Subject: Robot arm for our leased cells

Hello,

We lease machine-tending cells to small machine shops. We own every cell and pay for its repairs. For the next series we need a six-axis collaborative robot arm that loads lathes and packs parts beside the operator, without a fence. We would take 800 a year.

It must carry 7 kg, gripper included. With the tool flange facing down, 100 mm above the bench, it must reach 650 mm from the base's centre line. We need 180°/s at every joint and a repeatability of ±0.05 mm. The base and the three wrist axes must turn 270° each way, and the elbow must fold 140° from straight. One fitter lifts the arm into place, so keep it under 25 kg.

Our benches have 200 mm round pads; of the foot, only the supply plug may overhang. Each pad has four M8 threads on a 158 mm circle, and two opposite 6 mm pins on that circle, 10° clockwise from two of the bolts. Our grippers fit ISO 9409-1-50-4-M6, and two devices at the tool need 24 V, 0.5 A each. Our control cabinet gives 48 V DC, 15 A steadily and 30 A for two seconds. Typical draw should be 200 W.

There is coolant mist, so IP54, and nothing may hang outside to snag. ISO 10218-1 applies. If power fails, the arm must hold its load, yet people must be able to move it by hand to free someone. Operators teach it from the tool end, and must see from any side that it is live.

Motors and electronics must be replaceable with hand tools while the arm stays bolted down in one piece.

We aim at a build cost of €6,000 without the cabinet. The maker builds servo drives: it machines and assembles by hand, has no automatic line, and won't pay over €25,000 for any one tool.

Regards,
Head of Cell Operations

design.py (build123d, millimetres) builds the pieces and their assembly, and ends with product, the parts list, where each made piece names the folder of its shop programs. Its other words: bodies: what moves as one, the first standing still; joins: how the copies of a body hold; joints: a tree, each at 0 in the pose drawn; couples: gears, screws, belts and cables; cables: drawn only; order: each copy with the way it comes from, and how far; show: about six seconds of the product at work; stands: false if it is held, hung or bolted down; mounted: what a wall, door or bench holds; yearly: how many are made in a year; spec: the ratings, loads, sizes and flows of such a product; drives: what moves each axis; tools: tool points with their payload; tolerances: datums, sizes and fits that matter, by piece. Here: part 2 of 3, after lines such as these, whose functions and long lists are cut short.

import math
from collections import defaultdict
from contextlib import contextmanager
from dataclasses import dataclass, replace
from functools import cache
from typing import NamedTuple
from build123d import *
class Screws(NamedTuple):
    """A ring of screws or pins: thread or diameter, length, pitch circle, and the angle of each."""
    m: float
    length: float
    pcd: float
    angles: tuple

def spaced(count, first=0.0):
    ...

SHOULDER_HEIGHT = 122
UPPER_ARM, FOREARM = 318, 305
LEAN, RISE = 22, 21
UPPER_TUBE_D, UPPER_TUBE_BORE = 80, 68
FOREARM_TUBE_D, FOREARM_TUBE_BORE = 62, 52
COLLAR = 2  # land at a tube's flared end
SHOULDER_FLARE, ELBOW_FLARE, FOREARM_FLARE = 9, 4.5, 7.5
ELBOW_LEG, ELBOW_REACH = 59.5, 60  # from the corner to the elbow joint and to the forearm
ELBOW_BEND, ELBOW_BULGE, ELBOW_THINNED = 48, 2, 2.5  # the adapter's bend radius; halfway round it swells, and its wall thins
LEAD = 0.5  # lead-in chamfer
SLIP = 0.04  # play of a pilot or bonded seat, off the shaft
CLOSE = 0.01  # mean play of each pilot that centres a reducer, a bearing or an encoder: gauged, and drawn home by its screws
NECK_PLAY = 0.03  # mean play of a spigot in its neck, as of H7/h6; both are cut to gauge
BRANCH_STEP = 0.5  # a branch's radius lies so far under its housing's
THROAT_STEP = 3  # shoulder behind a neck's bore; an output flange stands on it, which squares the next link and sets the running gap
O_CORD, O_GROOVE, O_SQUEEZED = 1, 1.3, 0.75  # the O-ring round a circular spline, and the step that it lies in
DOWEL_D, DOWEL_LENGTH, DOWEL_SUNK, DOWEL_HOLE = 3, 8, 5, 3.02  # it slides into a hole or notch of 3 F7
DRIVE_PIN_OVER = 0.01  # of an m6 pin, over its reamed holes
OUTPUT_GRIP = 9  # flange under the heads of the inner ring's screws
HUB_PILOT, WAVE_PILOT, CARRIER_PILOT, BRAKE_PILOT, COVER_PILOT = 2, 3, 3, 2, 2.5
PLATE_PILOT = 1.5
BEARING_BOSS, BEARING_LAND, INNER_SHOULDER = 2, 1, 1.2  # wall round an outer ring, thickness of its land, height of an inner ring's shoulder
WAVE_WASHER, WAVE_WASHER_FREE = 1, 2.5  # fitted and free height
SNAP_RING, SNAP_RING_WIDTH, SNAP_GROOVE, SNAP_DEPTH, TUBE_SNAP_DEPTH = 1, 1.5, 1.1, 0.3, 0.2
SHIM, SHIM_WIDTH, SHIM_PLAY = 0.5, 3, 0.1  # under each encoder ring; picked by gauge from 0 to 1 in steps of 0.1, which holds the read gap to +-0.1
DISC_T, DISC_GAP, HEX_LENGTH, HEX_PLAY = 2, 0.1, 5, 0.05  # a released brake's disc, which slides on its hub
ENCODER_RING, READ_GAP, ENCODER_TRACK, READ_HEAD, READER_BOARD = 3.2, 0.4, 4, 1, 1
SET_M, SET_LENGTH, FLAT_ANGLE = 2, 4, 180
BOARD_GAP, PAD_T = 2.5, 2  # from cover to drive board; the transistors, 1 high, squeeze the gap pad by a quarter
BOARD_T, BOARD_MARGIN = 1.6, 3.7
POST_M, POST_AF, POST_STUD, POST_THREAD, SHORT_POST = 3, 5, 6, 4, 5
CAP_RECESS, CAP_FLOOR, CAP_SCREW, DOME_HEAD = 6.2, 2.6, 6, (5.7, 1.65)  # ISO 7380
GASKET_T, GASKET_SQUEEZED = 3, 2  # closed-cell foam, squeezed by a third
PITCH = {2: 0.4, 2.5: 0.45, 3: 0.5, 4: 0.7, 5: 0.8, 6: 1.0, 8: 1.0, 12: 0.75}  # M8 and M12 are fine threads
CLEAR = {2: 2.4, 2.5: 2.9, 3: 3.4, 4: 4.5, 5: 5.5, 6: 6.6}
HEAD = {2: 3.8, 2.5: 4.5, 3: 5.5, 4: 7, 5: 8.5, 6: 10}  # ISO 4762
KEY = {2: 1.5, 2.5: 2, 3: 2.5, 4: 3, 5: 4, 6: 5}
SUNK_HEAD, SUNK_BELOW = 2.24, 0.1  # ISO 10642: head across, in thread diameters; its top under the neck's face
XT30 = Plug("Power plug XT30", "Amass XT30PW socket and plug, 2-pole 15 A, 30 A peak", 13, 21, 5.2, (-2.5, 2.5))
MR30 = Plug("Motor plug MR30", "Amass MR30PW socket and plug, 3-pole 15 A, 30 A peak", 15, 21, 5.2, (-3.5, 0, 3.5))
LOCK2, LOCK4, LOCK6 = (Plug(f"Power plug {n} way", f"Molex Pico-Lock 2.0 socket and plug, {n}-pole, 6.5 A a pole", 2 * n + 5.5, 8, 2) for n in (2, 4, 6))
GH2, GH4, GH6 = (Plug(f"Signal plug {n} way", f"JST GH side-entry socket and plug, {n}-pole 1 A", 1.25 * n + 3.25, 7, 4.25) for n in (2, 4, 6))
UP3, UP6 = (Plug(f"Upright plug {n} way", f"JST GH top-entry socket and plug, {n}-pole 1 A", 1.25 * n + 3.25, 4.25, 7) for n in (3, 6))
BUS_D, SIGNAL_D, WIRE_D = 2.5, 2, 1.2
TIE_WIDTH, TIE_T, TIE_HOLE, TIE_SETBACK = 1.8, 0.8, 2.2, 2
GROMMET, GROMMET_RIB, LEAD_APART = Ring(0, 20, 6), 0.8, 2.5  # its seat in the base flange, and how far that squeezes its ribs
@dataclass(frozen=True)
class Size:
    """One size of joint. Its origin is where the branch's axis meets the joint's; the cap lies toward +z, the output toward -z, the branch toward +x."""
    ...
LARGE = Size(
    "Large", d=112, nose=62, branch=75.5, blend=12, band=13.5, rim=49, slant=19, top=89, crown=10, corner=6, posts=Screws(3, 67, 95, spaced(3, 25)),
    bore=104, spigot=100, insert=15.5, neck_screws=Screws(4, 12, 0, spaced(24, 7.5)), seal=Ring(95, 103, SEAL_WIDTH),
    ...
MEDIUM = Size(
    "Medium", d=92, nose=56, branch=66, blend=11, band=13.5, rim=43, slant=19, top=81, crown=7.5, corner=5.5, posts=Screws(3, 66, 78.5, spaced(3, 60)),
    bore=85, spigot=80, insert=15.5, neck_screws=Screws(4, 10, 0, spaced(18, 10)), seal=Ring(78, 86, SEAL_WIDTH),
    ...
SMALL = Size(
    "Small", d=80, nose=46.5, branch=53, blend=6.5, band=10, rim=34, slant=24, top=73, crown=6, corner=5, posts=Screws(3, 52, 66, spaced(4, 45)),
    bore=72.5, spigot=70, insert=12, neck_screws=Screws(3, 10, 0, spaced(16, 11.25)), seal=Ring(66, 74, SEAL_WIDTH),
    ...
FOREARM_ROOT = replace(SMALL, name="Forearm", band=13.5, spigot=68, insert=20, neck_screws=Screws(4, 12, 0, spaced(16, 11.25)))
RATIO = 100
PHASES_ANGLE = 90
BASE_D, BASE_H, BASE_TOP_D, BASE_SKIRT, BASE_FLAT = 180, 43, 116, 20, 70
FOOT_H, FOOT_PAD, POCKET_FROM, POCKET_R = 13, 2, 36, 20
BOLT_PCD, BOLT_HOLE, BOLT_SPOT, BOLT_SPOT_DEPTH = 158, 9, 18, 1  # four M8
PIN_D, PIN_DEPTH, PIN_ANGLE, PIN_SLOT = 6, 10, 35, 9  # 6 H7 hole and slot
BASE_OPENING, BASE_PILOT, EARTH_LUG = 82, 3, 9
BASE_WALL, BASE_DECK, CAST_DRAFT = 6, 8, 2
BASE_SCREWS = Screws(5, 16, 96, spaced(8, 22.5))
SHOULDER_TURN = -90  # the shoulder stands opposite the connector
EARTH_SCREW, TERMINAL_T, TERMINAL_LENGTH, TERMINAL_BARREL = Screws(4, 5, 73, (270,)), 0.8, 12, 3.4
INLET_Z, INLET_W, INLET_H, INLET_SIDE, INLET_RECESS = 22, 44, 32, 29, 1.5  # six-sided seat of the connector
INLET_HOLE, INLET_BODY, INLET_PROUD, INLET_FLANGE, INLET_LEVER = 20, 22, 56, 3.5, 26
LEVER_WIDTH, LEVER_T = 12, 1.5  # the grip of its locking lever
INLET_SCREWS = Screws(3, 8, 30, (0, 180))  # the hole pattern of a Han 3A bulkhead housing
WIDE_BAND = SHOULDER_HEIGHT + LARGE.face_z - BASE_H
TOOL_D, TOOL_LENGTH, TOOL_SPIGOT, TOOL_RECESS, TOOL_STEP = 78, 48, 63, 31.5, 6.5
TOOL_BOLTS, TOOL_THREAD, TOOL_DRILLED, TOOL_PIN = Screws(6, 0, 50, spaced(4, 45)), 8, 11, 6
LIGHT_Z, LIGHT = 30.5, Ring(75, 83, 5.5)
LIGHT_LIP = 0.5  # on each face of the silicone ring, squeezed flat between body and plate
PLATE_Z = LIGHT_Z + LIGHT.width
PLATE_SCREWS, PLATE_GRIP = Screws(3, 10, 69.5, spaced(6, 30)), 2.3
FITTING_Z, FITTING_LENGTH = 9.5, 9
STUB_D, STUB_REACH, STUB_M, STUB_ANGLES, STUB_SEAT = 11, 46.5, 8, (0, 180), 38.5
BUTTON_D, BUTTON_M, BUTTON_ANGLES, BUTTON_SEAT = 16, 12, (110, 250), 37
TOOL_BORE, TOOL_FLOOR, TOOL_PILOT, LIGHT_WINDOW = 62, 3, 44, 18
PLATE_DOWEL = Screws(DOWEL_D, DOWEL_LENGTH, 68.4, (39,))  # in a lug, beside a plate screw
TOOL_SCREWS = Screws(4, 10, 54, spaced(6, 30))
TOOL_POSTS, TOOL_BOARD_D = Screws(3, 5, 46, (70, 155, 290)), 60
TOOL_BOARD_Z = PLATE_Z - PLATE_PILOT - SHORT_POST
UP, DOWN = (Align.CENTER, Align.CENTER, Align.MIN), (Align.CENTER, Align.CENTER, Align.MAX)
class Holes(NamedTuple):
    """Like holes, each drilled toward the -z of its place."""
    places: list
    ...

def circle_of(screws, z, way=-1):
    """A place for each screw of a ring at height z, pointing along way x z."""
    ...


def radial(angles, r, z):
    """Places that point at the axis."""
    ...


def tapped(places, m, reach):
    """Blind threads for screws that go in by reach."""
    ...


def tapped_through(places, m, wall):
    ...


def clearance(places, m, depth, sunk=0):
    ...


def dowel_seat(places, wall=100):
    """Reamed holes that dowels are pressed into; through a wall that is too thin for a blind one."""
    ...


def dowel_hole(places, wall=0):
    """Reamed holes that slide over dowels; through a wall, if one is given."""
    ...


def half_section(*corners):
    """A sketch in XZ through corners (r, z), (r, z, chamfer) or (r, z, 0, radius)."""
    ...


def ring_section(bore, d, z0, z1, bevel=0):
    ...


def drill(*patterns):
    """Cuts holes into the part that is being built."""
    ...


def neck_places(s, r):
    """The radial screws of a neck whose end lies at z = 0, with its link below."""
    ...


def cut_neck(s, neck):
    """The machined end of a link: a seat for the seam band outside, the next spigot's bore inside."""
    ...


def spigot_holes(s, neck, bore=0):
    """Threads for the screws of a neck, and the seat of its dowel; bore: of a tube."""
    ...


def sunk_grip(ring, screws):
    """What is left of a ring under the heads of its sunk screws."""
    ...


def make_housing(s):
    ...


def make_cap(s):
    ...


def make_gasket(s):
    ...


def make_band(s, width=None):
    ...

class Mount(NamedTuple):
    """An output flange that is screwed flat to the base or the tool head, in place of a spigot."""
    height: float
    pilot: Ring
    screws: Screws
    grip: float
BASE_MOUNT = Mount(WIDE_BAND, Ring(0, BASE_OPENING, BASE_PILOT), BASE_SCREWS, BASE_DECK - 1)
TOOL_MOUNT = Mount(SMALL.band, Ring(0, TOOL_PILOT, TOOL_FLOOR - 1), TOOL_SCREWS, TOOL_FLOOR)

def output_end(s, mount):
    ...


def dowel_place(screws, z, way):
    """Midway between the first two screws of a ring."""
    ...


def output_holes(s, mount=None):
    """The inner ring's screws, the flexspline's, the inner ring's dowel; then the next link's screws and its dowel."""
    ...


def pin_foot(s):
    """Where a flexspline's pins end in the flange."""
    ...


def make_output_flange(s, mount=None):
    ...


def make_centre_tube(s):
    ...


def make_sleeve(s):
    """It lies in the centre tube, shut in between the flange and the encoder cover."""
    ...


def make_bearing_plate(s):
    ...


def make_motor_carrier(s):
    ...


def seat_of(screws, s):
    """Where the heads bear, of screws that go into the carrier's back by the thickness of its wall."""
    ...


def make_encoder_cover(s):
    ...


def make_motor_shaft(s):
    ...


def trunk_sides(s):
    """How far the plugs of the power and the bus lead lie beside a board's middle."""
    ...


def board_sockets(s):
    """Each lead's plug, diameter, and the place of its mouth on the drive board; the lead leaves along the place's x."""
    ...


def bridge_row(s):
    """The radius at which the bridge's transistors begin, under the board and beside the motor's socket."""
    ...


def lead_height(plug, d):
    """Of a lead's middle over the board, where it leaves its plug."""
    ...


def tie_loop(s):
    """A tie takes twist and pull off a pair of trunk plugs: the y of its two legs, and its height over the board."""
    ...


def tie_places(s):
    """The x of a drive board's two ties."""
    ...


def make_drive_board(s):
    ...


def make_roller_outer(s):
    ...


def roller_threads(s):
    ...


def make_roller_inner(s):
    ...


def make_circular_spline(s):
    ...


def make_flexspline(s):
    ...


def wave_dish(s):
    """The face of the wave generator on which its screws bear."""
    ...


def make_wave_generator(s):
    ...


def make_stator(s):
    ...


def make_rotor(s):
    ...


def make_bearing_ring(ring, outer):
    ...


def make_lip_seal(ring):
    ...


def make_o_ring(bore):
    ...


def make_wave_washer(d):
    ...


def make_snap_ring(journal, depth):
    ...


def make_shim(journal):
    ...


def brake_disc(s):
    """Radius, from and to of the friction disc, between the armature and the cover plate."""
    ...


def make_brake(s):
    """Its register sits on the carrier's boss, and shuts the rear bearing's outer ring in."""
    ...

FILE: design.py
@cache
def make_brake_disc(s):
    with BuildPart() as disc:
        r, z0, _ = brake_disc(s)
        with BuildSketch(Plane.XY.offset(z0)):
            Circle(r)
            RegularPolygon(s.brake_hex / 2, 6, major_radius=False, mode=Mode.SUBTRACT)
        extrude(amount=DISC_T)
    return disc.part


@cache
def make_brake_hub(s):
    """Pressed on over the flat; with the snap ring it holds the rear bearing's inner ring against its shoulder."""
    with BuildPart() as hub:
        with BuildSketch(Plane.XY.offset(s.shaft_snap_z)):
            RegularPolygon((s.brake_hex - HEX_PLAY) / 2, 6, major_radius=False)
        extrude(amount=-HEX_LENGTH)
        chamfer(hub.edges().group_by(Axis.Z)[-1], 0.3)
        with BuildSketch(Plane.XY.offset(s.rear_top)):
            Circle(s.rear.bore / 2 + INNER_SHOULDER)
        extrude(amount=s.shaft_snap_z - s.rear_top)
        revolve(half_section((0, s.rear_top), (s.journal / 2 + 0.3, s.rear_top), (s.journal / 2, s.rear_top + 0.3), (s.journal / 2, s.shaft_snap_z), (0, s.shaft_snap_z)), mode=Mode.SUBTRACT)
        with BuildSketch(Plane.XY.offset(s.shaft_snap_z).rotated((0, 0, FLAT_ANGLE))):
            Circle(s.journal / 2 + 0.2)
            split(bisect_by=Plane.YZ.offset(s.flat + CLOSE))
        extrude(amount=-HEX_LENGTH)
    return hub.part


def set_screw_places(s, output):
    """The top of each set screw of an encoder ring: two bear on the centre tube, one on the motor shaft's flat."""
    angles, seat = ((FLAT_ANGLE - 45, FLAT_ANGLE + 45), (s.steady.bore - CLOSE) / 2) if output else ((FLAT_ANGLE,), s.flat)
    return radial(angles, seat + SET_LENGTH, s.ring_z[output] + ENCODER_RING / 2)


@cache
def make_encoder_ring(s, output):
    """Each stands on a shim over a snap ring. The motor's track rises round the output's ring."""
    with BuildPart() as ring:
        z, r = s.ring_z[output], s.encoder_d[output] / 2
        if output:
            revolve(half_section((s.steady.bore / 2, z), (r, z, 0.2), (r, s.track_z, 0.2), (s.steady.bore / 2, s.track_z, 0.2)))
        else:
            revolve(half_section((s.journal / 2, z, 0.3), (r, z, 0.2), (r, s.track_z, 0.2), (r - ENCODER_TRACK, s.track_z, 0.2), (r - ENCODER_TRACK, z + ENCODER_RING), (s.journal / 2, z + ENCODER_RING)))
            drill(Holes([p * Pos(0, 0, r) for p in set_screw_places(s, True)], CLEAR[SET_M], r, through=True))  # the way to the output ring's screws
        drill(Holes([p * Pos(0, 0, r) for p in set_screw_places(s, output)], SET_M, r + SET_LENGTH + 0.5, counterbore=CLEAR[SET_M], counterbore_depth=r, through=True))
    return ring.part


@cache
def make_encoder_reader(s):
    """Two opposed heads read both tracks, so that what is left of a ring's run-out cancels."""
    with BuildPart() as reader:
        inner = s.encoder_d[1] / 2 - ENCODER_TRACK / 2
        revolve(ring_section(s.steady.d + 2 * BEARING_BOSS, s.brake.d, s.reader_z, s.ceiling_z))
        with Locations((0, 0, s.reader_z)):
            with PolarLocations(inner, 2, s.signals):
                Box(s.encoder_d[0] / 2 - inner, 6, READ_HEAD, align=(Align.MIN, Align.CENTER, Align.MAX))
            with PolarLocations(s.brake.d / 2 - 0.5, 1, s.signals):  # where its leads leave
                Box(3, 9, SIGNAL_D + 0.4, align=(Align.MAX, Align.CENTER, Align.MAX))
        drill(clearance(circle_of(s.reader_screws, s.ceiling_z), s.reader_screws.m, READER_BOARD))
    return reader.part


@cache
def make_gap_pad(length, width):
    with BuildPart() as pad:
        Box(width, length, PAD_T, align=(Align.MIN, Align.CENTER, Align.MIN))
    return pad.part


@cache
def make_post(length):
    with BuildPart() as post:
        with BuildSketch():
            RegularPolygon(POST_AF / 2, 6, major_radius=False, rotation=30)
        extrude(amount=length)
        Cylinder(POST_M / 2, POST_STUD, align=DOWN)
        with Locations((0, 0, length)):
            Cylinder(POST_M / 2, post_thread(length), align=DOWN, mode=Mode.SUBTRACT)
    return post.part


def post_thread(length):
    return POST_THREAD if length == SHORT_POST else POST_STUD


@cache
def make_plug(plug):
    with BuildPart() as mated:
        Box(plug.length, plug.width, plug.height, align=(Align.MAX, Align.CENTER, Align.MIN))
        chamfer(mated.edges().filter_by(Axis.X).group_by(Axis.Z)[-1], 0.6)
    return mated.part


@cache
def make_tie(s):
    (left, right), top = tie_loop(s)
    with BuildPart() as tie:
        with BuildSketch(Plane.YZ):
            with Locations(((left + right) / 2, (top - BOARD_T) / 2)):
                RectangleRounded(right - left + TIE_T, top + BOARD_T + 2 * TIE_T, TIE_T)
                Rectangle(right - left - TIE_T, top + BOARD_T, mode=Mode.SUBTRACT)
        extrude(amount=TIE_WIDTH / 2, both=True)
        with Locations((0, (left + right) / 2, top)):
            Box(3.5, 3.5, 3, align=UP)
    return tie.part


def make_grommet():
    r, pitch = GROMMET.d / 2, GROMMET.width / 2
    rib = [(r + GROMMET_RIB, 0.4 * pitch), (r + GROMMET_RIB, 0.6 * pitch), (r - 0.5, pitch)]
    with BuildPart() as grommet:
        revolve(half_section((0, 0), (r - 0.5, 0), *[(x, z + k * pitch) for k in range(2) for x, z in rib], (0, GROMMET.width)))
        for side, d in ((-LEAD_APART, LARGE.power_d), (LEAD_APART, BUS_D)):
            with Locations((0, side)):
                Cylinder(d / 2, GROMMET.width, align=UP, mode=Mode.SUBTRACT)
    return grommet.part


def make_cap_screw():
    (d, height), m = DOME_HEAD, POST_M
    with BuildPart() as screw:
        with BuildSketch(Plane.XZ):
            with BuildLine():
                Polyline((1.15, height), (0, height), (0, -CAP_SCREW), (0.38 * m, -CAP_SCREW), (m / 2, 0.12 * m - CAP_SCREW), (m / 2, 0), (d / 2, 0), (d / 2, 0.25))
                RadiusArc((d / 2, 0.25), (1.15, height), -m)
            make_face()
        revolve()
        with BuildSketch(Plane.XY.offset(height)):
            RegularPolygon(0.98, 6, major_radius=False)
        extrude(amount=-1, mode=Mode.SUBTRACT)
    return screw.part


@cache
def make_screw(m, length):
    with BuildPart() as screw:
        revolve(half_section((0, -length), (m / 2, -length, 0.12 * m), (m / 2, 0), (HEAD[m] / 2, 0), (HEAD[m] / 2, m, 0.1 * m), (0, m)))
        with BuildSketch(Plane.XY.offset(m)):
            RegularPolygon(KEY[m] / 2, 6, major_radius=False)
        extrude(amount=-0.55 * m, mode=Mode.SUBTRACT)
    return screw.part


@cache
def make_sunk_screw(m, length):
    with BuildPart() as screw:
        head = SUNK_HEAD * m / 2
        revolve(half_section((0, -length), (m / 2, -length, 0.1 * m), (m / 2, m / 2 - head), (head, 0), (0, 0)))
        with BuildSketch():
            RegularPolygon((KEY[m] - 0.5) / 2, 6, major_radius=False)
        extrude(amount=-0.44 * m, mode=Mode.SUBTRACT)
    return screw.part


def make_set_screw():
    with BuildPart() as screw:
        revolve(half_section((0, -SET_LENGTH), (SET_M / 2, -SET_LENGTH, 0.12 * SET_M), (SET_M / 2, 0), (0, 0)))
        with BuildSketch():
            RegularPolygon(0.45, 6, major_radius=False)
        extrude(amount=-1.5, mode=Mode.SUBTRACT)
    return screw.part


@cache
def make_dowel(d=DOWEL_D, length=DOWEL_LENGTH):
    with BuildPart() as dowel:
        revolve(half_section((0, 0), (d / 2, 0, 0.3), (d / 2, length, 0.3), (0, length)))
    return dowel.part


# ================================================================ tubes and elbow
UPPER_LENGTH, FOREARM_LENGTH = UPPER_ARM - LARGE.branch - MEDIUM.branch, FOREARM - ELBOW_REACH - SMALL.branch


def tube_end(s, d, bore, flare, under=0):
    """Corners of a tube's end from the bore outward; its collar meets the neck at z = 0, and runs under the band by under."""
    tip, spigot, collar = -s.insert, (s.spigot - NECK_PLAY) / 2, s.seat_r if under else s.r - BRANCH_STEP
    return [(bore / 2, tip, LEAD), (spigot, tip, LEAD), (spigot, 0), (collar, 0), (collar, under + COLLAR, LEAD), (d / 2, under + COLLAR, 0, flare)]


def tube_section(length, first, second):
    return half_section(*first, *[(r, length - z, *more) for r, z, *more in reversed(second)])


def upper_tube_section():
    return tube_section(UPPER_LENGTH, tube_end(LARGE, UPPER_TUBE_D, UPPER_TUBE_BORE, SHOULDER_FLARE, WIDE_BAND - LARGE.band), tube_end(MEDIUM, UPPER_TUBE_D, UPPER_TUBE_BORE, ELBOW_FLARE))


def upper_tube_holes():
    return spigot_holes(LARGE, Plane.XY, UPPER_TUBE_BORE) + spigot_holes(MEDIUM, Plane((0, 0, UPPER_LENGTH), x_dir=(1, 0, 0), z_dir=(0, 0, -1)), UPPER_TUBE_BORE)


def make_upper_tube():
    with BuildPart() as tube:
        revolve(upper_tube_section())
        drill(*upper_tube_holes())
    return tube.part


def forearm_tube_section():
    return tube_section(FOREARM_LENGTH, *[tube_end(s, FOREARM_TUBE_D, FOREARM_TUBE_BORE, FOREARM_FLARE) for s in (FOREARM_ROOT, SMALL)])


def forearm_tube_holes():
    return spigot_holes(FOREARM_ROOT, Plane.XY, FOREARM_TUBE_BORE) + spigot_holes(SMALL, Plane((0, 0, FOREARM_LENGTH), x_dir=(-1, 0, 0), z_dir=(0, 0, -1)), FOREARM_TUBE_BORE)


def make_forearm_tube():
    with BuildPart() as tube:
        revolve(forearm_tube_section())
        drill(*forearm_tube_holes())
    return tube.part


ELBOW_NECKS = [(MEDIUM, Plane((0, 0, -ELBOW_LEG), x_dir=(-1, 0, 0), z_dir=(0, 0, -1))), (FOREARM_ROOT, Plane((ELBOW_REACH, 0, 0), x_dir=(0, 0, 1), z_dir=(1, 0, 0)))]


@cache
def elbow_body(inside=False, out=0):
    """The adapter's tapering bend, or the room in it; out lengthens both ends."""
    ends = [s.spigot / 2 - THROAT_STEP if inside else s.r - BRANCH_STEP for s, _ in ELBOW_NECKS]
    with BuildPart() as body:
        for angle in range(0, 91, 15):
            taper, swell = (math.sin(math.radians(k * angle)) ** 2 for k in (1, 2))
            with BuildSketch(Plane(Pos(ELBOW_BEND, 0, -ELBOW_BEND) * Rot(0, angle, 0) * Pos(-ELBOW_BEND - ELBOW_BULGE * swell, 0, 0))):
                Circle(ends[0] + (ends[1] - ends[0]) * taper + (ELBOW_BULGE + ELBOW_THINNED * inside) * swell)
        loft()
        for mouth, length in zip(body.faces().filter_by(GeomType.PLANE).sort_by(Axis.X), (ELBOW_LEG, ELBOW_REACH)):
            extrude(mouth, length - ELBOW_BEND + out)
    return body.part


def make_elbow_adapter():
    with BuildPart() as elbow:
        add(elbow_body())
        add(elbow_body(True), mode=Mode.SUBTRACT)
        for s, neck in ELBOW_NECKS:
            cut_neck(s, neck)
    return elbow.part


# ================================================================ base
FEET = Screws(8, 0, BOLT_PCD, spaced(4, 45))
INLET = Plane((0, BASE_FLAT, INLET_Z), x_dir=(-1, 0, 0), z_dir=(0, 1, 0))


def foot_zones(start, radius):
    """The four corners that the bolts stand in."""
    with BuildSketch() as zones:
        with GridLocations(2 * start + BASE_D / 2, 2 * start + BASE_D / 2, 2, 2):
            RectangleRounded(BASE_D / 2, BASE_D / 2, radius)
    return zones.sketch


def inlet_seat(play=0):
    with BuildSketch() as seat:
        w, h, side = INLET_W / 2 - play, INLET_H / 2 - play, INLET_SIDE / 2 - play
        Polygon((w, 0), (side, h), (-side, h), (-w, 0), (-side, -h), (side, -h), align=None)
        fillet(seat.vertices(), 3.5)
    return seat.sketch


@cache
def base_outside(stock=0):
    """The flared base as cast, with stock on its top, its feet and its flat."""
    lean, r, top = math.tan(math.radians(CAST_DRAFT)), BASE_D / 2, BASE_H + stock
    with BuildPart() as base:
        cone = [(BASE_TOP_D / 2, BASE_H)] + [(BASE_TOP_D / 2 - stock, top)] * bool(stock)
        revolve(half_section((0, FOOT_PAD), (r, FOOT_PAD), (r - lean * (BASE_SKIRT - FOOT_PAD), BASE_SKIRT, 0, 6), *cone, (0, top)))
        with BuildSketch(Plane.XZ.offset(-BASE_D / 4)):
            side = [(POCKET_FROM, FOOT_H), (POCKET_FROM - 0.8, BASE_H - 6), (POCKET_FROM - 9 - 1.4 * stock, top)]
            Polygon(*side, *[(-x, z) for x, z in reversed(side)], align=None)
        extrude(amount=-BASE_D / 4 + 10)
        extrude(Pos(0, 0, FOOT_H) * foot_zones(POCKET_FROM, POCKET_R), BASE_H, taper=-CAST_DRAFT, mode=Mode.SUBTRACT)
        with BuildSketch(Plane.XY.offset(FOOT_PAD)):
            add(foot_zones(POCKET_FROM, POCKET_R))
            Circle(r, mode=Mode.INTERSECT)
        extrude(amount=-FOOT_PAD - stock)
        split(bisect_by=Plane((0, BASE_FLAT + 2 * stock, 0), z_dir=(0, 1, lean * bool(stock))), keep=Keep.BOTTOM)
    return base.part


@cache
def base_room():
    """The hollow under the base, with a tunnel to the connector."""
    r, deck, lean = BASE_D / 2 - BASE_WALL, BASE_H - BASE_DECK, math.tan(math.radians(CAST_DRAFT))
    with BuildPart() as room:
        revolve(half_section((0, -3), (r, -3), (r - lean * BASE_SKIRT, BASE_SKIRT - 3, 0, 4), (BASE_TOP_D / 2, deck, 0, 4), (0, deck)))
        with BuildSketch(Plane.XY.offset(-3)):
            with Locations((0, BASE_D / 3)):
                RectangleRounded(2 * (POCKET_FROM - BASE_WALL - 2), BASE_D / 4, 5)
        extrude(amount=deck + 3, taper=CAST_DRAFT)
        extrude(Pos(0, 0, -3) * foot_zones(POCKET_FROM - BASE_WALL + 1.5, POCKET_R + BASE_WALL), BASE_H, taper=-CAST_DRAFT, mode=Mode.SUBTRACT)
        split(bisect_by=Plane((0, BASE_FLAT - BASE_WALL - 1, 0), z_dir=(0, 1, lean)), keep=Keep.BOTTOM)
        fillet(room.faces().sort_by(Axis.Y)[-1].edges().sort_by(Axis.Z)[-1], 2)
    return room.part


def base_opening():
    """The hole in the deck, round the earth lug."""
    with BuildSketch() as opening:
        Circle(BASE_OPENING / 2 - 1)
        with PolarLocations(BASE_OPENING / 2 - 2, 1, EARTH_SCREW.angles[0]):
            Circle(EARTH_LUG, mode=Mode.SUBTRACT)
        fillet([v for v in opening.vertices() if v.Y < -1 and abs(v.X) > 5], 7)
    return opening.sketch


def pin_slot():
    with BuildSketch() as slot:
        with PolarLocations(BOLT_PCD / 2, 1, PIN_ANGLE):
            SlotOverall(PIN_SLOT, PIN_D)
    return slot.sketch


def open_seats():
    """The seats of the two bolts beside the pins run out to the rim."""
    with BuildSketch(Plane.XY.offset(FOOT_H)) as seats:
        with PolarLocations(BOLT_PCD / 2 - BOLT_SPOT / 2, 2, FEET.angles[0]):
            SlotOverall(2 * BOLT_SPOT, BOLT_SPOT, align=(Align.MIN, Align.CENTER))
    return seats.sketch


def base_holes():
    deck = BASE_H - BASE_DECK
    return {"top": [Holes(circle_of(FEET, FOOT_H), BOLT_HOLE, FOOT_H, counterbore=BOLT_SPOT, counterbore_depth=BOLT_SPOT_DEPTH, through=True)],
            "bottom": [clearance(circle_of(BASE_SCREWS, deck, 1), BASE_SCREWS.m, BASE_DECK, BASE_DECK - BASE_MOUNT.grip),
                       tapped_through(circle_of(EARTH_SCREW, deck, 1), EARTH_SCREW.m, BASE_DECK - BASE_PILOT - 0.5),
                       Holes(circle_of(FEET._replace(angles=(PIN_ANGLE + 180,)), 0, 1), PIN_D, PIN_DEPTH, reamed=True),
                       dowel_hole([Rot(0, 0, SHOULDER_TURN) * p for p in dowel_place(BASE_SCREWS, deck, 1)], BASE_DECK)],
            "flat": [tapped_through([INLET.location * p for p in circle_of(INLET_SCREWS, -INLET_RECESS)], INLET_SCREWS.m, BASE_WALL + 1),
                     Holes([INLET.location * Pos(0, 0, -INLET_RECESS)], INLET_HOLE, BASE_WALL + 1, through=True)]}


def make_base():
    with BuildPart() as base:
        add(base_outside())
        add(base_room(), mode=Mode.SUBTRACT)
        extrude(Pos(0, 0, BASE_H) * base_opening(), -BASE_DECK, mode=Mode.SUBTRACT)
        r, floor = BASE_OPENING / 2, BASE_H - BASE_PILOT - 0.5
        revolve(half_section((0, floor), (r, floor), (r, BASE_H - LEAD), (r + LEAD, BASE_H), (0, BASE_H)), mode=Mode.SUBTRACT)
        extrude(pin_slot(), PIN_DEPTH, mode=Mode.SUBTRACT)
        extrude(INLET.location * inlet_seat(), -INLET_RECESS, mode=Mode.SUBTRACT)
        extrude(open_seats(), -BOLT_SPOT_DEPTH, mode=Mode.SUBTRACT)
        drill(*sum(base_holes().values(), []))
    return base.part


def make_earth_terminal():
    with BuildPart() as terminal:
        with BuildSketch():
            Circle(EARTH_SCREW.m)
            Rectangle(TERMINAL_LENGTH - 1, TERMINAL_BARREL - 1, align=(Align.MAX, Align.CENTER))
            Circle(EARTH_SCREW.m / 2 + 0.15, mode=Mode.SUBTRACT)
        extrude(amount=TERMINAL_T)
        with Locations(Pos(-TERMINAL_LENGTH, 0, TERMINAL_BARREL / 2 + 0.1) * Rot(0, 90, 0)):
            Cylinder(TERMINAL_BARREL / 2, TERMINAL_LENGTH / 2, align=UP)
    return terminal.part


def make_base_connector():
    with BuildPart() as connector:
        extrude(inlet_seat(0.3), INLET_FLANGE)
        with BuildSketch():
            RectangleRounded(INLET_BODY, INLET_BODY, 3)
        extrude(amount=INLET_PROUD)
        with BuildSketch(Plane.XY.offset(INLET_LEVER)):  # the locking lever's collar
            RectangleRounded(INLET_BODY + 1.5, INLET_H, 3)
        extrude(amount=2 * INLET_FLANGE)
        with Locations((0, INLET_H / 2 - 0.3, INLET_LEVER)):  # its grip lies back over the housing
            Box(LEVER_WIDTH, LEVER_T, INLET_LEVER - 2 * INLET_FLANGE, align=(Align.CENTER, Align.MAX, Align.MAX))
        Cylinder(INLET_HOLE / 2 - 0.5, 10, align=DOWN)
        with BuildSketch(Plane.XY.offset(INLET_PROUD)):
            RectangleRounded(INLET_BODY - 4, INLET_BODY - 4, 1.5)
            with GridLocations(5, 7, 3, 2):
                Circle(1.25, mode=Mode.SUBTRACT)
        extrude(amount=-10, mode=Mode.SUBTRACT)
        drill(clearance(circle_of(INLET_SCREWS, INLET_FLANGE), INLET_SCREWS.m, INLET_FLANGE))
    return connector.part


# ================================================================ tool head; z runs from its rear face to the tool
def tool_body_section():
    r, lugs = TOOL_D / 2, LIGHT.bore / 2 - 0.1
    return half_section((TOOL_PILOT / 2, 0, LEAD), (r, 0, 0.3), (r, LIGHT_Z), (lugs, LIGHT_Z), (lugs, PLATE_Z, LEAD), (TOOL_BORE / 2, PLATE_Z, LEAD),
                        (TOOL_BORE / 2, TOOL_FLOOR), (TOOL_PILOT / 2, TOOL_FLOOR, 0.3))


def tool_body_holes():
    r, wall = TOOL_D / 2, (TOOL_D - TOOL_BORE) / 2 + 1
    fittings = [Holes(radial(angles, r, FITTING_Z), m - PITCH[m], wall, m, wall, d, r - seat, through=True)
                for angles, m, d, seat in ((STUB_ANGLES, STUB_M, STUB_D + 1, STUB_SEAT), (BUTTON_ANGLES, BUTTON_M, BUTTON_D, BUTTON_SEAT))]
    return [clearance(circle_of(TOOL_SCREWS, 0, 1), TOOL_SCREWS.m, TOOL_FLOOR), dowel_hole([Rot(0, 180, 0) * p for p in dowel_place(TOOL_SCREWS, 0, -1)], TOOL_FLOOR),
            tapped(circle_of(PLATE_SCREWS, PLATE_Z), PLATE_SCREWS.m, PLATE_SCREWS.length - PLATE_GRIP), dowel_seat(circle_of(PLATE_DOWEL, PLATE_Z)), *fittings]


def make_tool_body():
    with BuildPart() as body:
        revolve(tool_body_section())
        with BuildSketch(Plane.XY.offset(LIGHT_Z)):  # windows between the screw lugs let the light out
            with PolarLocations(0, 3, 0, 180):
                Rectangle(TOOL_D + 2, LIGHT_WINDOW)
        extrude(amount=LIGHT.width, mode=Mode.SUBTRACT)
        drill(*tool_body_holes())
    return body.part


def tool_plate_section():
    rear, step, pilot = PLATE_Z - PLATE_PILOT, TOOL_LENGTH - TOOL_STEP, (TOOL_BORE - SLIP) / 2
    return half_section((0, rear), (pilot, rear, LEAD), (pilot, PLATE_Z), (TOOL_D / 2, PLATE_Z), (TOOL_D / 2, step, 1), (TOOL_SPIGOT / 2, step), (TOOL_SPIGOT / 2, TOOL_LENGTH, 1),
                        (TOOL_RECESS / 2, TOOL_LENGTH, 1), (TOOL_RECESS / 2, step), (0, step))


def tool_plate_holes():
    step, m = TOOL_LENGTH - TOOL_STEP, TOOL_BOLTS.m
    return [Holes(circle_of(TOOL_BOLTS, TOOL_LENGTH), m - PITCH[m], TOOL_DRILLED, m, TOOL_THREAD),
            Holes(circle_of(TOOL_BOLTS._replace(angles=(0,)), TOOL_LENGTH), TOOL_PIN, TOOL_PIN, reamed=True),
            clearance(circle_of(PLATE_SCREWS, step), PLATE_SCREWS.m, step - PLATE_Z, step - PLATE_Z - PLATE_GRIP),
            tapped(circle_of(TOOL_POSTS, PLATE_Z - PLATE_PILOT, 1), POST_M, POST_STUD), dowel_hole(circle_of(PLATE_DOWEL, PLATE_Z, 1))]


def make_tool_plate():
    with BuildPart() as plate:
        revolve(tool_plate_section())
        drill(*tool_plate_holes())
    return plate.part


def make_light_ring():
    with BuildPart() as ring:
        half, r = LIGHT.width / 2, LIGHT.d / 2
        with BuildSketch(Plane.XZ):
            with BuildLine():
                lip = [(r - half, half), (r - half - 0.1, half + LIGHT_LIP), (LIGHT.bore / 2 + 0.1, half + LIGHT_LIP)]
                Polyline(*[(x, -z) for x, z in lip], (LIGHT.bore / 2, 0), *lip[::-1])
                ThreePointArc((r - half, half), (r, 0), (r - half, -half))
            make_face()
        revolve()
    return ring.part

def make_stub():
    with BuildPart() as stub:
        proud = STUB_REACH - STUB_SEAT
        revolve(half_section((0, -FITTING_LENGTH), (STUB_M / 2, -FITTING_LENGTH, LEAD), (STUB_M / 2, 0), (STUB_D / 2, 0), (STUB_D / 2, proud, 0, 1.5), (0, proud)))
    return stub.part


def make_button():
    with BuildPart() as button:
        proud, r, length = TOOL_D / 2 - BUTTON_SEAT, BUTTON_D / 2 - 0.2, FITTING_LENGTH - 1.5
        revolve(half_section((0, -length), (BUTTON_M / 2, -length, LEAD), (BUTTON_M / 2, 0), (r, 0), (r, proud, 0.8), (r - 2, proud), (r - 2, proud - 0.5), (r - 2.4, proud - 0.5), (r - 2.4, proud), (0, proud)))
    return button.part


# The tool board lies face down under the plate. In its own frame: each lead's plug, diameter and place
TOOL_BOARD = Plane(Pos(0, 0, TOOL_BOARD_Z) * Rot(180, 0, 0))
TOOL_INLET, TOOL_SOCKET_R = -4, 20
TOOL_TRUNK = {lead: (plug, d, Pos(TOOL_INLET, trunk_sides(SMALL)[lead])) for lead, plug, d in (("power", LOCK2, SMALL.power_d), ("bus", GH4, BUS_D))}
TOOL_SOCKETS = {f"{name} {k + 1}": (plug, d, Pos(Vector(TOOL_SOCKET_R, 0).rotate(Axis.Z, a)) * Rot(0, 0, turn))
                for name, plug, d, angles, turn in (("stub", UP6, SIGNAL_D, STUB_ANGLES[::-1], 0), ("button", UP3, WIRE_D, BUTTON_ANGLES, 90)) for k, a in enumerate(angles)}


def tool_board_outline():
    with BuildSketch() as outline:
        Circle(TOOL_BOARD_D / 2)
        with Locations(*[(TOOL_INLET + TIE_SETBACK, y) for y in tie_loop(SMALL)[0]]):
            Circle(TIE_HOLE / 2, mode=Mode.SUBTRACT)
    return outline.sketch


def make_tool_board():
    with BuildPart() as board:
        extrude(tool_board_outline(), BOARD_T)
        drill(Holes([Rot(180, 0, 0) * p for p in circle_of(TOOL_POSTS, -BOARD_T, 1)], POST_M + 0.2, BOARD_T, through=True))
    return board.part


# ================================================================ the pose
UPPER_WAY = Vector(0, 0, 1).rotate(Axis.Y, LEAN)
FORE_WAY = Vector(-1, 0, 0).rotate(Axis.Y, RISE)
WRIST_STEP = SMALL.branch - SMALL.face_z
J1 = Plane.XY.rotated((0, 0, SHOULDER_TURN)).offset(SHOULDER_HEIGHT)
J2 = Plane(J1.origin + J1.x_dir * (LARGE.branch - LARGE.face_z), x_dir=UPPER_WAY, z_dir=J1.x_dir)
J3 = Plane(J2.origin + UPPER_WAY * UPPER_ARM, x_dir=-UPPER_WAY, z_dir=J2.z_dir)
KNEE = Plane(J3.origin - J3.z_dir * (ELBOW_LEG - MEDIUM.face_z), x_dir=FORE_WAY, z_dir=-J3.z_dir)
J4 = Plane(KNEE.origin + FORE_WAY * FOREARM, x_dir=-FORE_WAY, z_dir=KNEE.z_dir)
J5 = Plane(J4.origin - J4.z_dir * WRIST_STEP, x_dir=J4.z_dir, z_dir=(0, 0, -1))
J6 = Plane(J5.origin - J5.z_dir * WRIST_STEP, x_dir=J5.z_dir, z_dir=(1, 0, 0))
TOOL = Plane(J6.origin + J6.z_dir * (SMALL.face_z - TOOL_MOUNT.height), x_dir=-J6.x_dir, z_dir=-J6.z_dir)
ELBOW_BENT = 90 + LEAN - RISE
# Keep-outs of the controller, in degrees from the pose as drawn. The cap of J6 meets the forearm tube with J4 at 85 to 135 and J5 at -145 to -35; the tool head can meet the forearm too, and the shoulder when the elbow is folded: these ranges have still to be listed
ELBOW_TRAVEL = 160


def on(frame, plane):
    return Plane(frame.location * plane.location)


GROMMET_SEAT = J1.offset(output_end(LARGE, BASE_MOUNT))
UPPER_TUBE, FOREARM_TUBE = on(J2, LARGE.neck), on(KNEE, ELBOW_NECKS[1][1])


class Joint(NamedTuple):
    name: str
    size: Size
    frame: Plane
    case: str  # the body that carries the housing
    output: str
    seat: Plane  # of the neck that takes the output flange, with its x toward the dowel
    mount: Mount = None

    rotor = property(lambda j: f"{j.name} rotor")
    turned = property(lambda j: Plane(j.frame.origin, j.seat.x_dir, j.frame.z_dir))  # the output's frame


LINKS = ["base", "shoulder", "upper arm", "forearm", "wrist 1", "wrist 2", "tool"]
JOINTS = [Joint("J1", LARGE, J1, "shoulder", "base", J1, BASE_MOUNT), Joint("J2", LARGE, J2, "upper arm", "shoulder", on(J1, LARGE.neck)),
          Joint("J3", MEDIUM, J3, "upper arm", "forearm", on(KNEE, ELBOW_NECKS[0][1])), Joint("J4", SMALL, J4, "forearm", "wrist 1", on(J5, SMALL.neck)),
          Joint("J5", SMALL, J5, "wrist 1", "wrist 2", on(J6, SMALL.neck)), Joint("J6", SMALL, J6, "wrist 2", "tool", J6, TOOL_MOUNT)]

# ================================================================ the order of assembly
GREY, STEEL, BLACK_STEEL, ALUMINIUM = "#97a3b1", "bright steel", "blackened steel", "aluminium"
pieces, builders, places, bodies = {}, {}, defaultdict(list), {name: [] for name in LINKS}
joins, couples, drives, benches = [], [], [], [[]]


def made(name, material, finish, builder, *sizes):
    pieces[name], builders[name] = {"folder": name.lower().replace(" ", "_"), "material": material, "finish": finish}, (builder, sizes)
    return name


def bought(name, sold_as, finish, builder, *sizes, **facts):
    pieces[name], builders[name] = {"bought": sold_as, "finish": finish, **facts}, (builder, sizes)
    return name


def screw(m, length):
    return bought(f"Screw M{m}x{length}", f"ISO4762 M{m}x{length}", STEEL, make_screw, m, length)  # class 12.9; all posts, and all screws but the caps', go in with thread locker, which is no piece


def thread(male, m, start, end):
    return {"male": male, "d": m, "pitch": PITCH[m], "from": list(start), "to": list(end)}


def post(length):
    threads = [thread(True, POST_M, (0, 0, 0), (0, 0, -POST_STUD)), thread(False, POST_M, (0, 0, length), (0, 0, length - post_thread(length)))]
    return bought(f"Post M3x{length}", f"hexagon spacer M3 x {length}, male-female", STEEL, make_post, length, material="steel", threads=threads)


def plug(kind):
    return bought(kind.name, kind.bought, "yellow plastic" if kind in (XT30, MR30) else "ivory plastic", make_plug, kind, material="PA6", grams=round(kind.width * kind.length * kind.height / 500, 1))


def lay(name, body, *where):
    """Adds copies of a piece to a body, and gives their names."""
    copies = [f"{name}-{len(places[name]) + k + 1}" for k in range(len(where))]
    places[name] += where
    bodies.setdefault(body, []).extend(copies)
    return copies


def put(copies, way=None, travel=0, **how):
    """A step of assembly: the copies come from way."""
    benches[-1].append({"put": copies, **({"from": list(way), "travel": travel} if way else {}), **how})
    return copies[0]


def drive_in(name, body, frame, spots, travel):
    """Screws, each along its own axis; those that are parallel go in one step."""
    steps = defaultdict(list)
    for spot in spots:
        place = frame.location * spot
        steps[tuple(round(v, 6) for v in Plane(place).z_dir)] += lay(name, body, place)
    for way, copies in steps.items():
        put(copies, way, travel)


def screw_ring(screws, body, frame, z, way, travel):
    drive_in(screw(screws.m, screws.length), body, frame, circle_of(screws, z, way), travel)


@contextmanager
def aside(group, way=None, travel=0):
    """Builds a group on a bench of its own, then brings it in."""
    benches.append([])
    yield
    steps = benches.pop()
    benches[-1].append({"group": group, "steps": steps})
    put([f"@{group}"], way, travel)


def ball_bearing(j, ring, z, shaft):
    """Both rings of a sealed thin-section bearing, the inner on the body shaft; gives their names."""
    code = {(10, 15): 6700, (15, 21): 6702, (17, 23): 6703, (15, 24): 6802, (17, 26): 6803, (20, 32): 6804, (25, 37): 6805, (30, 42): 6806}[ring[:2]]
    custom = f"deep groove ball bearing {code}, {ring.bore} x {ring.d} x {ring.width}", {"material": "steel", "grams": round((ring.d ** 2 - ring.bore ** 2) * ring.width / 465, 1)}
    sold_as, facts = (f"BEARING {code}", {}) if 6800 <= code <= 6805 else custom
    return [lay(bought(f"Bearing {code} {part} ring", sold_as, STEEL, make_bearing_ring, ring, part == "outer", **facts), body, j.frame.location * Pos(0, 0, z))[0]
            for part, body in (("inner", shaft), ("outer", j.case))]


def press_dowels(host, body, frame, holes):
    """A dowel into each reamed hole of a piece."""
    dowel = bought("Dowel", f"ISO2338 {DOWEL_D}x{DOWEL_LENGTH}", STEEL, make_dowel)  # m6 in H7, drawn at its nominal size
    for place in (frame.location * p for h in holes if h.reamed and h.d == DOWEL_D for p in h.places):
        joins.append([put(lay(dowel, body, place * Pos(0, 0, -DOWEL_SUNK)), Plane(place).z_dir, 30), host, "press"])


def drive_pin(d, length):
    return bought(f"Drive pin {d}x{length}", f"hardened dowel pin ISO 8734, {d} m6 x {length}", STEEL, make_dowel, d + DRIVE_PIN_OVER, length, material="steel")


def snap_ring(d, depth):
    return bought(f"Snap ring {d}", f"snap ring for a {d} mm shaft, light series", BLACK_STEEL, make_snap_ring, d, depth, material="spring steel", flexible=True)


def shim(d):
    return bought(f"Shim {d}", f"precision shim washer {d} x {d + 2 * SHIM_WIDTH} x {SHIM}, picked by gauge from 0.1 to 1", STEEL, make_shim, d, material="steel")


def lip_seal(ring):
    # The rubber rim is 0.2 over its bore and the lip 1 under its shaft; both are drawn as fitted
    sold_as = f"radial lip seal {ring.bore} x {ring.d} x {ring.width}" + ", thin section, to order" * (ring.bore > 60)
    return bought(f"Lip seal {ring.bore}x{ring.d}", sold_as, "black rubber", make_lip_seal, ring, material="rubber NBR")


def unit(s, name, sold_as, finish, builder, grams, *more, material="steel", **facts):
    """A bought part of one size of joint."""
    return bought(f"{s.name} {name}", sold_as, finish, builder, s, *more, material=material, grams=round(grams), **facts)


def reducer(s):
    # Drawn round and without teeth. Teeth, cup and wave generator are packed with SK-1A grease, which is no piece
    return f"strain wave reducer, hollow cup set size {s.gear_size}, {RATIO}:1, {s.joint_nm[1]} Nm repeated peak, {s.joint_nm[2]} Nm momentary, hubs and pin holes to order"


def build_output(j):
    """The housing with the output bearing, flange and centre tube from the nose, and the gears and cable sleeve from the rear."""
    s, at, turned, rear, front, far = j.size, j.frame.location, j.turned.location, j.frame.z_dir, -j.frame.z_dir, 170
    roller_g, gear_g, *_ = s.grams
    roller = f"crossed roller bearing {s.roller.bore} x {s.roller.d} x {s.roller.width}, sealed, bore, mounting holes and pin slot to order"
    housing = put(lay(made(f"{s.name} housing", "aluminium A356", f"{GREY} paint", make_housing, s), j.case, at))
    tapped_holes = [thread(False, s.inner_screws.m, p.position, p.position + Vector(0, 0, s.roller.width)) for p in roller_threads(s).places]
    put(lay(unit(s, "roller bearing outer ring", roller, STEEL, make_roller_outer, 0.67 * roller_g), j.case, at)
        + lay(unit(s, "roller bearing inner ring", roller, STEEL, make_roller_inner, 0.33 * roller_g, threads=tapped_holes), j.output, turned), front, 40)
    screw_ring(s.outer_screws, j.case, j.frame, s.web_z - sunk_grip(s.roller, s.outer_screws), 1, 40)
    joins.append([put(lay(lip_seal(s.seal), j.case, at * Pos(0, 0, s.roller_z) * Rot(180, 0, 0)), front, 20), housing, "press"])
    with aside(f"{j.name} output", front, far):
        name = {BASE_MOUNT: "Base flange", TOOL_MOUNT: "Tool flange"}.get(j.mount, f"{s.name} output flange")
        flange = put(lay(made(name, "steel C45", "nickel", make_output_flange, s, j.mount), j.output, turned))
        press_dowels(flange, j.output, j.turned, output_holes(s, j.mount))
        pins = lay(drive_pin(*s.boss_pins[:2]), j.output, *[turned * p for p in circle_of(s.boss_pins, pin_foot(s))])
        put(pins, rear, 30)
        joins.append([put(lay(made(f"{s.name} centre tube", "stainless steel 420", "stainless steel", make_centre_tube, s), j.output, turned), rear, 40), flange, "press"])
    screw_ring(s.inner_screws, j.output, j.turned, s.roller_z - OUTPUT_GRIP, 1, 40)
    flexspline = put(lay(unit(s, "flexspline", reducer(s), STEEL, make_flexspline, 0.16 * gear_g), j.output, turned), rear, far)
    joins.extend([pin, host, "press"] for pin in pins for host in (flange, flexspline))
    screw_ring(s.boss_screws, j.output, j.turned, s.hub_z + s.boss.width, -1, far)
    put(lay(unit(s, "circular spline", reducer(s), BLACK_STEEL, make_circular_spline, 0.48 * gear_g), j.case, at), rear, far)
    screw_ring(s.gear_screws, j.case, j.frame, s.ledge_z + sunk_grip(s.gear, s.gear_screws), -1, far)
    o_ring = bought(f"O-ring {s.gear.d}x{O_CORD}", f"ORING {s.gear.d}x{O_CORD}", "black rubber", make_o_ring, s.gear.d, material="rubber NBR")
    put(lay(o_ring, j.case, at * Pos(0, 0, s.ledge_z + O_SQUEEZED / 2)), rear, far)
    put(lay(made(f"{s.name} cable sleeve", "PA6", "white plastic", make_sleeve, s), j.output, turned * Pos(0, 0, s.tube_z)), rear, far)
    return housing, flange, flexspline


def build_motor(j):
    """The rear bearing locates the shaft; the front one floats, and a wave washer preloads both."""
    s, at, rear, front, far = j.size, j.frame.location, j.frame.z_dir, -j.frame.z_dir, 170
    _, gear_g, stator_g, rotor_g, brake_g = s.grams
    motor = f"frameless servo motor {s.stator.d} x {s.stator.width}, 48 V, {s.motor_kt} Nm/A, {s.motor_nm[0]} Nm rated, {s.motor_nm[1]} Nm peak"
    with aside(f"{j.name} motor", rear, far):
        plate = put(lay(made(f"{s.name} bearing plate", "aluminium 6061-T6", ALUMINIUM, make_bearing_plate, s), j.case, at))
        washer = f"wave washer for a {s.front.d} mm bearing, {WAVE_WASHER_FREE} free, {2 * s.front.d} N at {WAVE_WASHER} mm"
        put(lay(bought(f"Wave washer {s.front.d}", washer, BLACK_STEEL, make_wave_washer, s.front.d, material="spring steel", grams=1), j.case, at * Pos(0, 0, s.washer_z)), front, 40)
        front_rings = ball_bearing(j, s.front, s.front_z, j.rotor)
        put(front_rings, front, 40)
        seal = put(lay(lip_seal(s.grease_seal), j.case, at * Pos(0, 0, s.plate_top) * Rot(180, 0, 0)), front, 30)
        shaft = put(lay(made(f"{s.name} motor shaft", "alloy steel 42CrMo4", STEEL, make_motor_shaft, s), j.rotor, at), front, 90)
        rotor = put(lay(unit(s, "rotor", motor, "dark grey steel", make_rotor, rotor_g), j.rotor, at), rear, 70)
        with aside(f"{j.name} stator", rear, 80):
            carrier = put(lay(made(f"{s.name} motor carrier", "aluminium 6061-T6", ALUMINIUM, make_motor_carrier, s), j.case, at))
            stator = put(lay(unit(s, "stator", motor, "copper", make_stator, stator_g, material="copper"), j.case, at), front, 50)
        rear_rings = ball_bearing(j, s.rear, s.rear_z, j.rotor)
        put(rear_rings, rear, 50)
        hub = put(lay(unit(s, "brake hub", f"hexagon hub {s.brake_hex} of the holding brake, bore {s.journal} H7 with a flat", BLACK_STEEL, make_brake_hub, 0.06 * brake_g), j.rotor, at), rear, 40)
        put(lay(snap_ring(s.journal, SNAP_DEPTH), j.rotor, at * Pos(0, 0, s.shaft_snap_z)), rear, 20)
        wave = put(lay(unit(s, "wave generator", reducer(s), STEEL, make_wave_generator, 0.36 * gear_g), j.rotor, at), front, 30)
        screw_ring(s.wave_screws, j.rotor, j.frame, wave_dish(s), 1, 30)
        tube_seal = put(lay(lip_seal(s.tube_seal), j.rotor, at * Pos(0, 0, s.wave_top - WAVE_PILOT) * Rot(180, 0, 0)), front, 30)
    joins.extend([[seal, plate, "press"], [tube_seal, wave, "press"], [front_rings[0], shaft, "press"], [rear_rings[0], shaft, "press"], [hub, shaft, "press"],
                  [rotor, shaft, "glue"], [stator, carrier, "glue"]])
    screw_ring(s.carrier_screws, j.case, j.frame, s.flange_top, -1, far)
    return stator, rotor, wave


def build_brake_and_encoders(j):
    """All of them are screwed on, and come off again from the rear."""
    s, at, rear, front, brake_g = j.size, j.frame.location, j.frame.z_dir, -j.frame.z_dir, j.size.grams[-1]
    brake = f"spring-applied brake {s.brake.d} x {s.brake.width} with hand release, 24 V 6 W, {s.brake_nm} Nm, for holding and emergency stops"
    encoder = f"twin magnetic ring encoder {s.encoder_d[0]:g} mm, absolute 19 bit with a self-powered turn counter, two separate channels of 3.3 V 50 mA"
    disc = lay(unit(s, "brake disc", brake, "brown plastic", make_brake_disc, 0.03 * brake_g), j.rotor, at)
    put(lay(unit(s, "brake", brake, BLACK_STEEL, make_brake, 0.91 * brake_g), j.case, at) + disc, rear, 70)
    screw_ring(s.brake_screws, j.case, j.frame, seat_of(s.brake_screws, s), -1, 70)
    set_screw = bought(f"Set screw M{SET_M}x{SET_LENGTH}", f"ISO4026 M{SET_M}x{SET_LENGTH}", BLACK_STEEL, make_set_screw)
    # Each snap ring's height over the carrier's back, and that of the read heads over the cover's foot, are gauged; the shims make up the difference.
    for output, (role, body, seat) in enumerate((("motor", j.rotor, s.journal), ("output", j.output, s.steady.bore))):
        if output:
            put(lay(snap_ring(seat, TUBE_SNAP_DEPTH), body, at * Pos(0, 0, s.tube_snap_z)), rear, 20)
        put(lay(shim(seat), body, at * Pos(0, 0, s.ring_z[output] - SHIM)), rear, 20)
        spots = set_screw_places(s, output)
        threads = [thread(False, SET_M, p.position, (p * Pos(0, 0, -SET_LENGTH)).position) for p in spots]
        put(lay(unit(s, f"{role} encoder ring", f"{encoder}: {role} ring", "dark grey steel", make_encoder_ring, s.encoder_d[output] ** 2 / 100, output, threads=threads), body, at), rear, 60)
        drive_in(set_screw, body, j.frame, spots, 35)
    with aside(f"{j.name} cover", rear, 70):
        cover = put(lay(made(f"{s.name} encoder cover", "aluminium 6061-T6", ALUMINIUM, make_encoder_cover, s), j.case, at))
        steady = ball_bearing(j, s.steady, s.steady_z, j.output)
        put(steady, front, 40)
        put(lay(unit(s, "encoder reader", f"{encoder}: reader", "green plastic", make_encoder_reader, s.brake.d ** 2 / 500, material="FR4"), j.case, at), front, 40)
        screw_ring(s.reader_screws, j.case, j.frame, s.reader_z, 1, 40)
    screw_ring(s.cover_screws, j.case, j.frame, seat_of(s.cover_screws, s), -1, 70)
    pad = bought(f"Gap pad {s.pad[0]}x{s.pad[1]}", f"self-adhesive thermal gap pad {s.pad[0]} x {s.pad[1]} x {PAD_T}, 5 W/mK", "light blue rubber", make_gap_pad, *s.pad, material="silicone")
    pad = put(lay(pad, j.case, at * Rot(0, 0, PHASES_ANGLE) * Pos(bridge_row(s), 0, s.cover_top)), rear, 20)
    joins.extend([[steady[1], cover, "press"], [pad, cover, "glue"]])


def build_joint(j):
    """A joint without its cap."""
    s, at, rear = j.size, j.frame.location, j.frame.z_dir
    housing, flange, flexspline = build_output(j)
    stator, rotor, wave = build_motor(j)
    build_brake_and_encoders(j)
    drive_in(post(s.posts.length), j.case, j.frame, circle_of(s.posts, s.flange_top), 100)
    with aside(f"{j.name} board", rear, 40):
        board = put(lay(made(f"{s.name} drive board", "FR4", "green plastic", make_drive_board, s), j.case, at * Pos(0, 0, s.board_z)))
        sockets = [lay(plug(kind), j.case, at * Pos(0, 0, s.board_top) * mouth)[0] for kind, _, mouth in board_sockets(s).values()]
        put(sockets, rear, 15)
        joins.extend([socket, board, "solder"] for socket in sockets)  # only the socket is soldered; its plug pulls out, and is drawn in one with it
    boards[j.name] = board
    drive_in(post(SHORT_POST), j.case, j.frame, circle_of(s.posts, s.board_top), 30)

    sense = -1 if LINKS.index(j.case) < LINKS.index(j.output) else 1
    couples.append({"follows": j.rotor, "drive": j.name, "ratio": sense * RATIO, "between": [wave, flexspline], "unit": True})
    drives.append({"joint": j.name, "by": [stator, rotor], "rated": s.joint_nm[0], "peak": s.joint_nm[1], "speed": s.speed, "brake": True})
    return housing, flange


def close_neck(s, body, neck, link, width=None):
    """The radial screws of a neck, and the band over them."""
    # The spigot goes in wet with sealing paste, which is no piece
    m, length = s.neck_screws[:2]
    drive_in(bought(f"Sunk screw M{m}x{length}", f"ISO10642 M{m}x{length}", STEEL, make_sunk_screw, m, length), body, neck, neck_places(s, s.seat_r - SUNK_BELOW), 20)
    seams.append((s, body, neck.offset(-s.band), link, width))


def tie_down(s, body, board, place):
    tie = bought(f"{s.name} cable tie", f"cable tie 71 x {TIE_WIDTH}, trimmed", "black plastic", make_tie, s, material="PA6", grams=0.1)
    joins.append([put(lay(tie, body, place), in_place="tied"), board, "tie"])


def close_joint(j):
    s, at = j.size, j.frame.location
    for x in tie_places(s):
        tie_down(s, j.case, boards[j.name], at * Pos(x, 0, s.board_top))
    with aside(f"{j.name} cap", j.frame.z_dir, 70):
        cap = put(lay(made(f"{s.name} cap", "PC-ABS", f"{GREY} plastic", make_cap, s), j.case, at))
        centred = Pos(GASKET_SQUEEZED / 2 * math.tan(math.radians(s.slant)), 0, 0)
        gasket = put(lay(made(f"{s.name} cap gasket", "foam", "black rubber", make_gasket, s), j.case, at * s.rim_plane.location * centred), -j.frame.z_dir, 40)
        joins.append([gasket, cap, "glue"])  # self-adhesive, in the cap's step
    drive_in(bought("Cap screw", f"ISO7380 M{POST_M}x{CAP_SCREW}", BLACK_STEEL, make_cap_screw), j.case, j.frame, circle_of(s.posts, s.cap_seat + CAP_FLOOR), 20)  # dry: a locker cracks PC-ABS


seams, housings, flanges, boards = [], {}, {}, {}


def fit_joint(j, way=None):
    with aside(j.name, way, 60):
        housings[j.name], flanges[j.name] = build_joint(j)


def fit_tube(name, builder, holes, body, neck):
    with aside(name.lower(), neck.z_dir, 40):
        press_dowels(put(lay(made(name, "aluminium 6061-T6", "anodised aluminium", builder), body, neck.location)), body, neck, holes)


def build_arm():
    j1, j2, j3, j4, j5, j6 = JOINTS
    fit_joint(j1)
    with aside("upper arm", J2.z_dir, 60):
        fit_joint(j2)
        fit_tube("Upper arm tube", make_upper_tube, upper_tube_holes(), j2.case, UPPER_TUBE)
        close_neck(LARGE, j2.case, UPPER_TUBE, housings["J2"], WIDE_BAND)
        fit_joint(j3, UPPER_WAY)
        close_neck(MEDIUM, j3.case, on(J3, MEDIUM.neck), housings["J3"])
    close_neck(LARGE, j1.case, on(J1, LARGE.neck), housings["J1"])

    grommet = bought("Base grommet", f"slit two-hole sealing insert, ribbed, for a {GROMMET.d} x {GROMMET.width} seat", "black rubber", make_grommet, material="rubber EPDM")
    joins.append([put(lay(grommet, "base", GROMMET_SEAT.location), (0, 0, -1), 20), flanges["J1"], "press"])
    with aside("base", (0, 0, -1), 40):
        put(lay(made("Base", "aluminium A356", f"{GREY} paint", make_base), "base", Location()))
        inlet = INLET.offset(-INLET_RECESS)
        connector = bought("Base connector", "square bulkhead connector with lever, flange gasket and potted back, 48 V 40 A, with signal poles and earth", f"{GREY} paint", make_base_connector, material="zinc", grams=55)
        put(lay(connector, "base", inlet.location), INLET.z_dir, 30)
        screw_ring(INLET_SCREWS, "base", inlet, INLET_FLANGE, -1, 45)
        terminal = bought("Earth terminal", "crimp ring terminal M4, 1.5 mm2", "tin", make_earth_terminal, material="copper", grams=0.6)
        put(lay(terminal, "base", *circle_of(EARTH_SCREW, BASE_H - BASE_DECK, 1)), (0, 0, -1), 45)
        screw_ring(EARTH_SCREW, "base", Plane.XY, BASE_H - BASE_DECK - TERMINAL_T, 1, 45)
    screw_ring(BASE_SCREWS, "base", Plane.XY, BASE_H - BASE_MOUNT.grip, 1, 50)
    seams.append((LARGE, "base", Plane.XY.offset(BASE_H), flanges["J1"], WIDE_BAND))

    with aside("forearm", KNEE.z_dir, 60):
        elbow = put(lay(made("Elbow adapter", "aluminium A356", f"{GREY} paint", make_elbow_adapter), j4.case, KNEE.location))
        fit_tube("Forearm tube", make_forearm_tube, forearm_tube_holes(), j4.case, FOREARM_TUBE)
        close_neck(FOREARM_ROOT, j4.case, FOREARM_TUBE, elbow)
        fit_joint(j4, FORE_WAY)
        close_neck(SMALL, j4.case, on(J4, SMALL.neck), housings["J4"])
    close_neck(MEDIUM, j4.case, on(KNEE, ELBOW_NECKS[0][1]), elbow)
    for j in (j5, j6):
        fit_joint(j, -j.frame.x_dir)
        close_neck(SMALL, j.case, on(j.frame, SMALL.neck), housings[j.name])
    seams.append((SMALL, "tool", TOOL.offset(-SMALL.band), flanges["J6"], None))


def build_tool_head():
    at, out, face = TOOL.location, TOOL.z_dir, on(TOOL, TOOL_BOARD).offset(BOARD_T).location
    body = put(lay(made("Tool body", "aluminium 6061-T6", "black anodised", make_tool_body), "tool", at), out, 30)
    press_dowels(body, "tool", TOOL, tool_body_holes())
    screw_ring(TOOL_SCREWS, "tool", TOOL, TOOL_FLOOR, -1, 50)
    stub = bought("Tool connector", "M8 panel socket with cap, 6-pole, 24 V 1.5 A", "nickel", make_stub, material="brass", grams=8,
                  threads=[thread(True, STUB_M, (0, 0, 0), (0, 0, -FITTING_LENGTH))])
    button = bought("Teach button", "sealed push button M12, flush, 24 V 0.1 A", "stainless steel", make_button, material="stainless steel", grams=8,
                    threads=[thread(True, BUTTON_M, (0, 0, 0), (0, 0, 1.5 - FITTING_LENGTH))])
    drive_in(stub, "tool", TOOL, radial(STUB_ANGLES, STUB_SEAT, FITTING_Z), 20)
    drive_in(button, "tool", TOOL, radial(BUTTON_ANGLES, BUTTON_SEAT, FITTING_Z), 20)
    put(lay(made("Light ring", "silicone", "#1fd0d8 rubber", make_light_ring), "tool", at * Pos(0, 0, LIGHT_Z + LIGHT.width / 2)), out, 20)
    with aside("tool plate", out, 40):
        put(lay(made("Tool plate", "aluminium 7075-T6", "black anodised", make_tool_plate), "tool", at))
        drive_in(post(SHORT_POST), "tool", TOOL, circle_of(TOOL_POSTS, PLATE_Z - PLATE_PILOT, 1), 20)
        with aside("tool board", -out, 20):
            board = put(lay(made("Tool board", "FR4", "green plastic", make_tool_board), "tool", at * TOOL_BOARD.location))
            sockets = [lay(plug(kind), "tool", face * mouth)[0] for kind, _, mouth in TOOL_TRUNK.values()]
            sockets += [lay(plug(kind), "tool", face * middle * Pos(kind.length / 2, 0, 0))[0] for kind, _, middle in TOOL_SOCKETS.values()]
            put(sockets, -out, 15)
            joins.extend([socket, board, "solder"] for socket in sockets)
            tie_down(SMALL, "tool", board, face * Pos(TOOL_INLET + TIE_SETBACK, 0, 0))
        screw_ring(TOOL_POSTS, "tool", TOOL, TOOL_BOARD_Z - BOARD_T, 1, 20)
    screw_ring(PLATE_SCREWS, "tool", TOOL, PLATE_Z + PLATE_GRIP, -1, 25)


def close_arm():
    for s, body, seat, link, width in seams:
        band = made("Wide seam band" if width else f"{s.name} seam band", "rubber EPDM", f"{GREY} rubber", make_band, s, width)
        joins.append([put(lay(band, body, seat.location), in_place="opened"), link, "press"])  # stretched over the arm into its groove, and drawn at its free size
    for j in JOINTS:
        close_joint(j)


build_arm()
build_tool_head()
close_arm()


# ================================================================ leads
def point(body, frame, at, way):
    return [body, list(frame.from_local_coords(at)), list(frame.from_local_coords(way) - frame.origin)]


def reverse(path):
    return [[body, at, [-v for v in way]] for body, at, way in reversed(path)]


def from_socket(j, name):
    """Where a lead leaves its plug, and which way; its diameter."""
    kind, d, mouth = board_sockets(j.size)[name]
    return mouth.position + Vector(0, 0, j.size.board_top + lead_height(kind, d)), Plane(mouth).x_dir, d
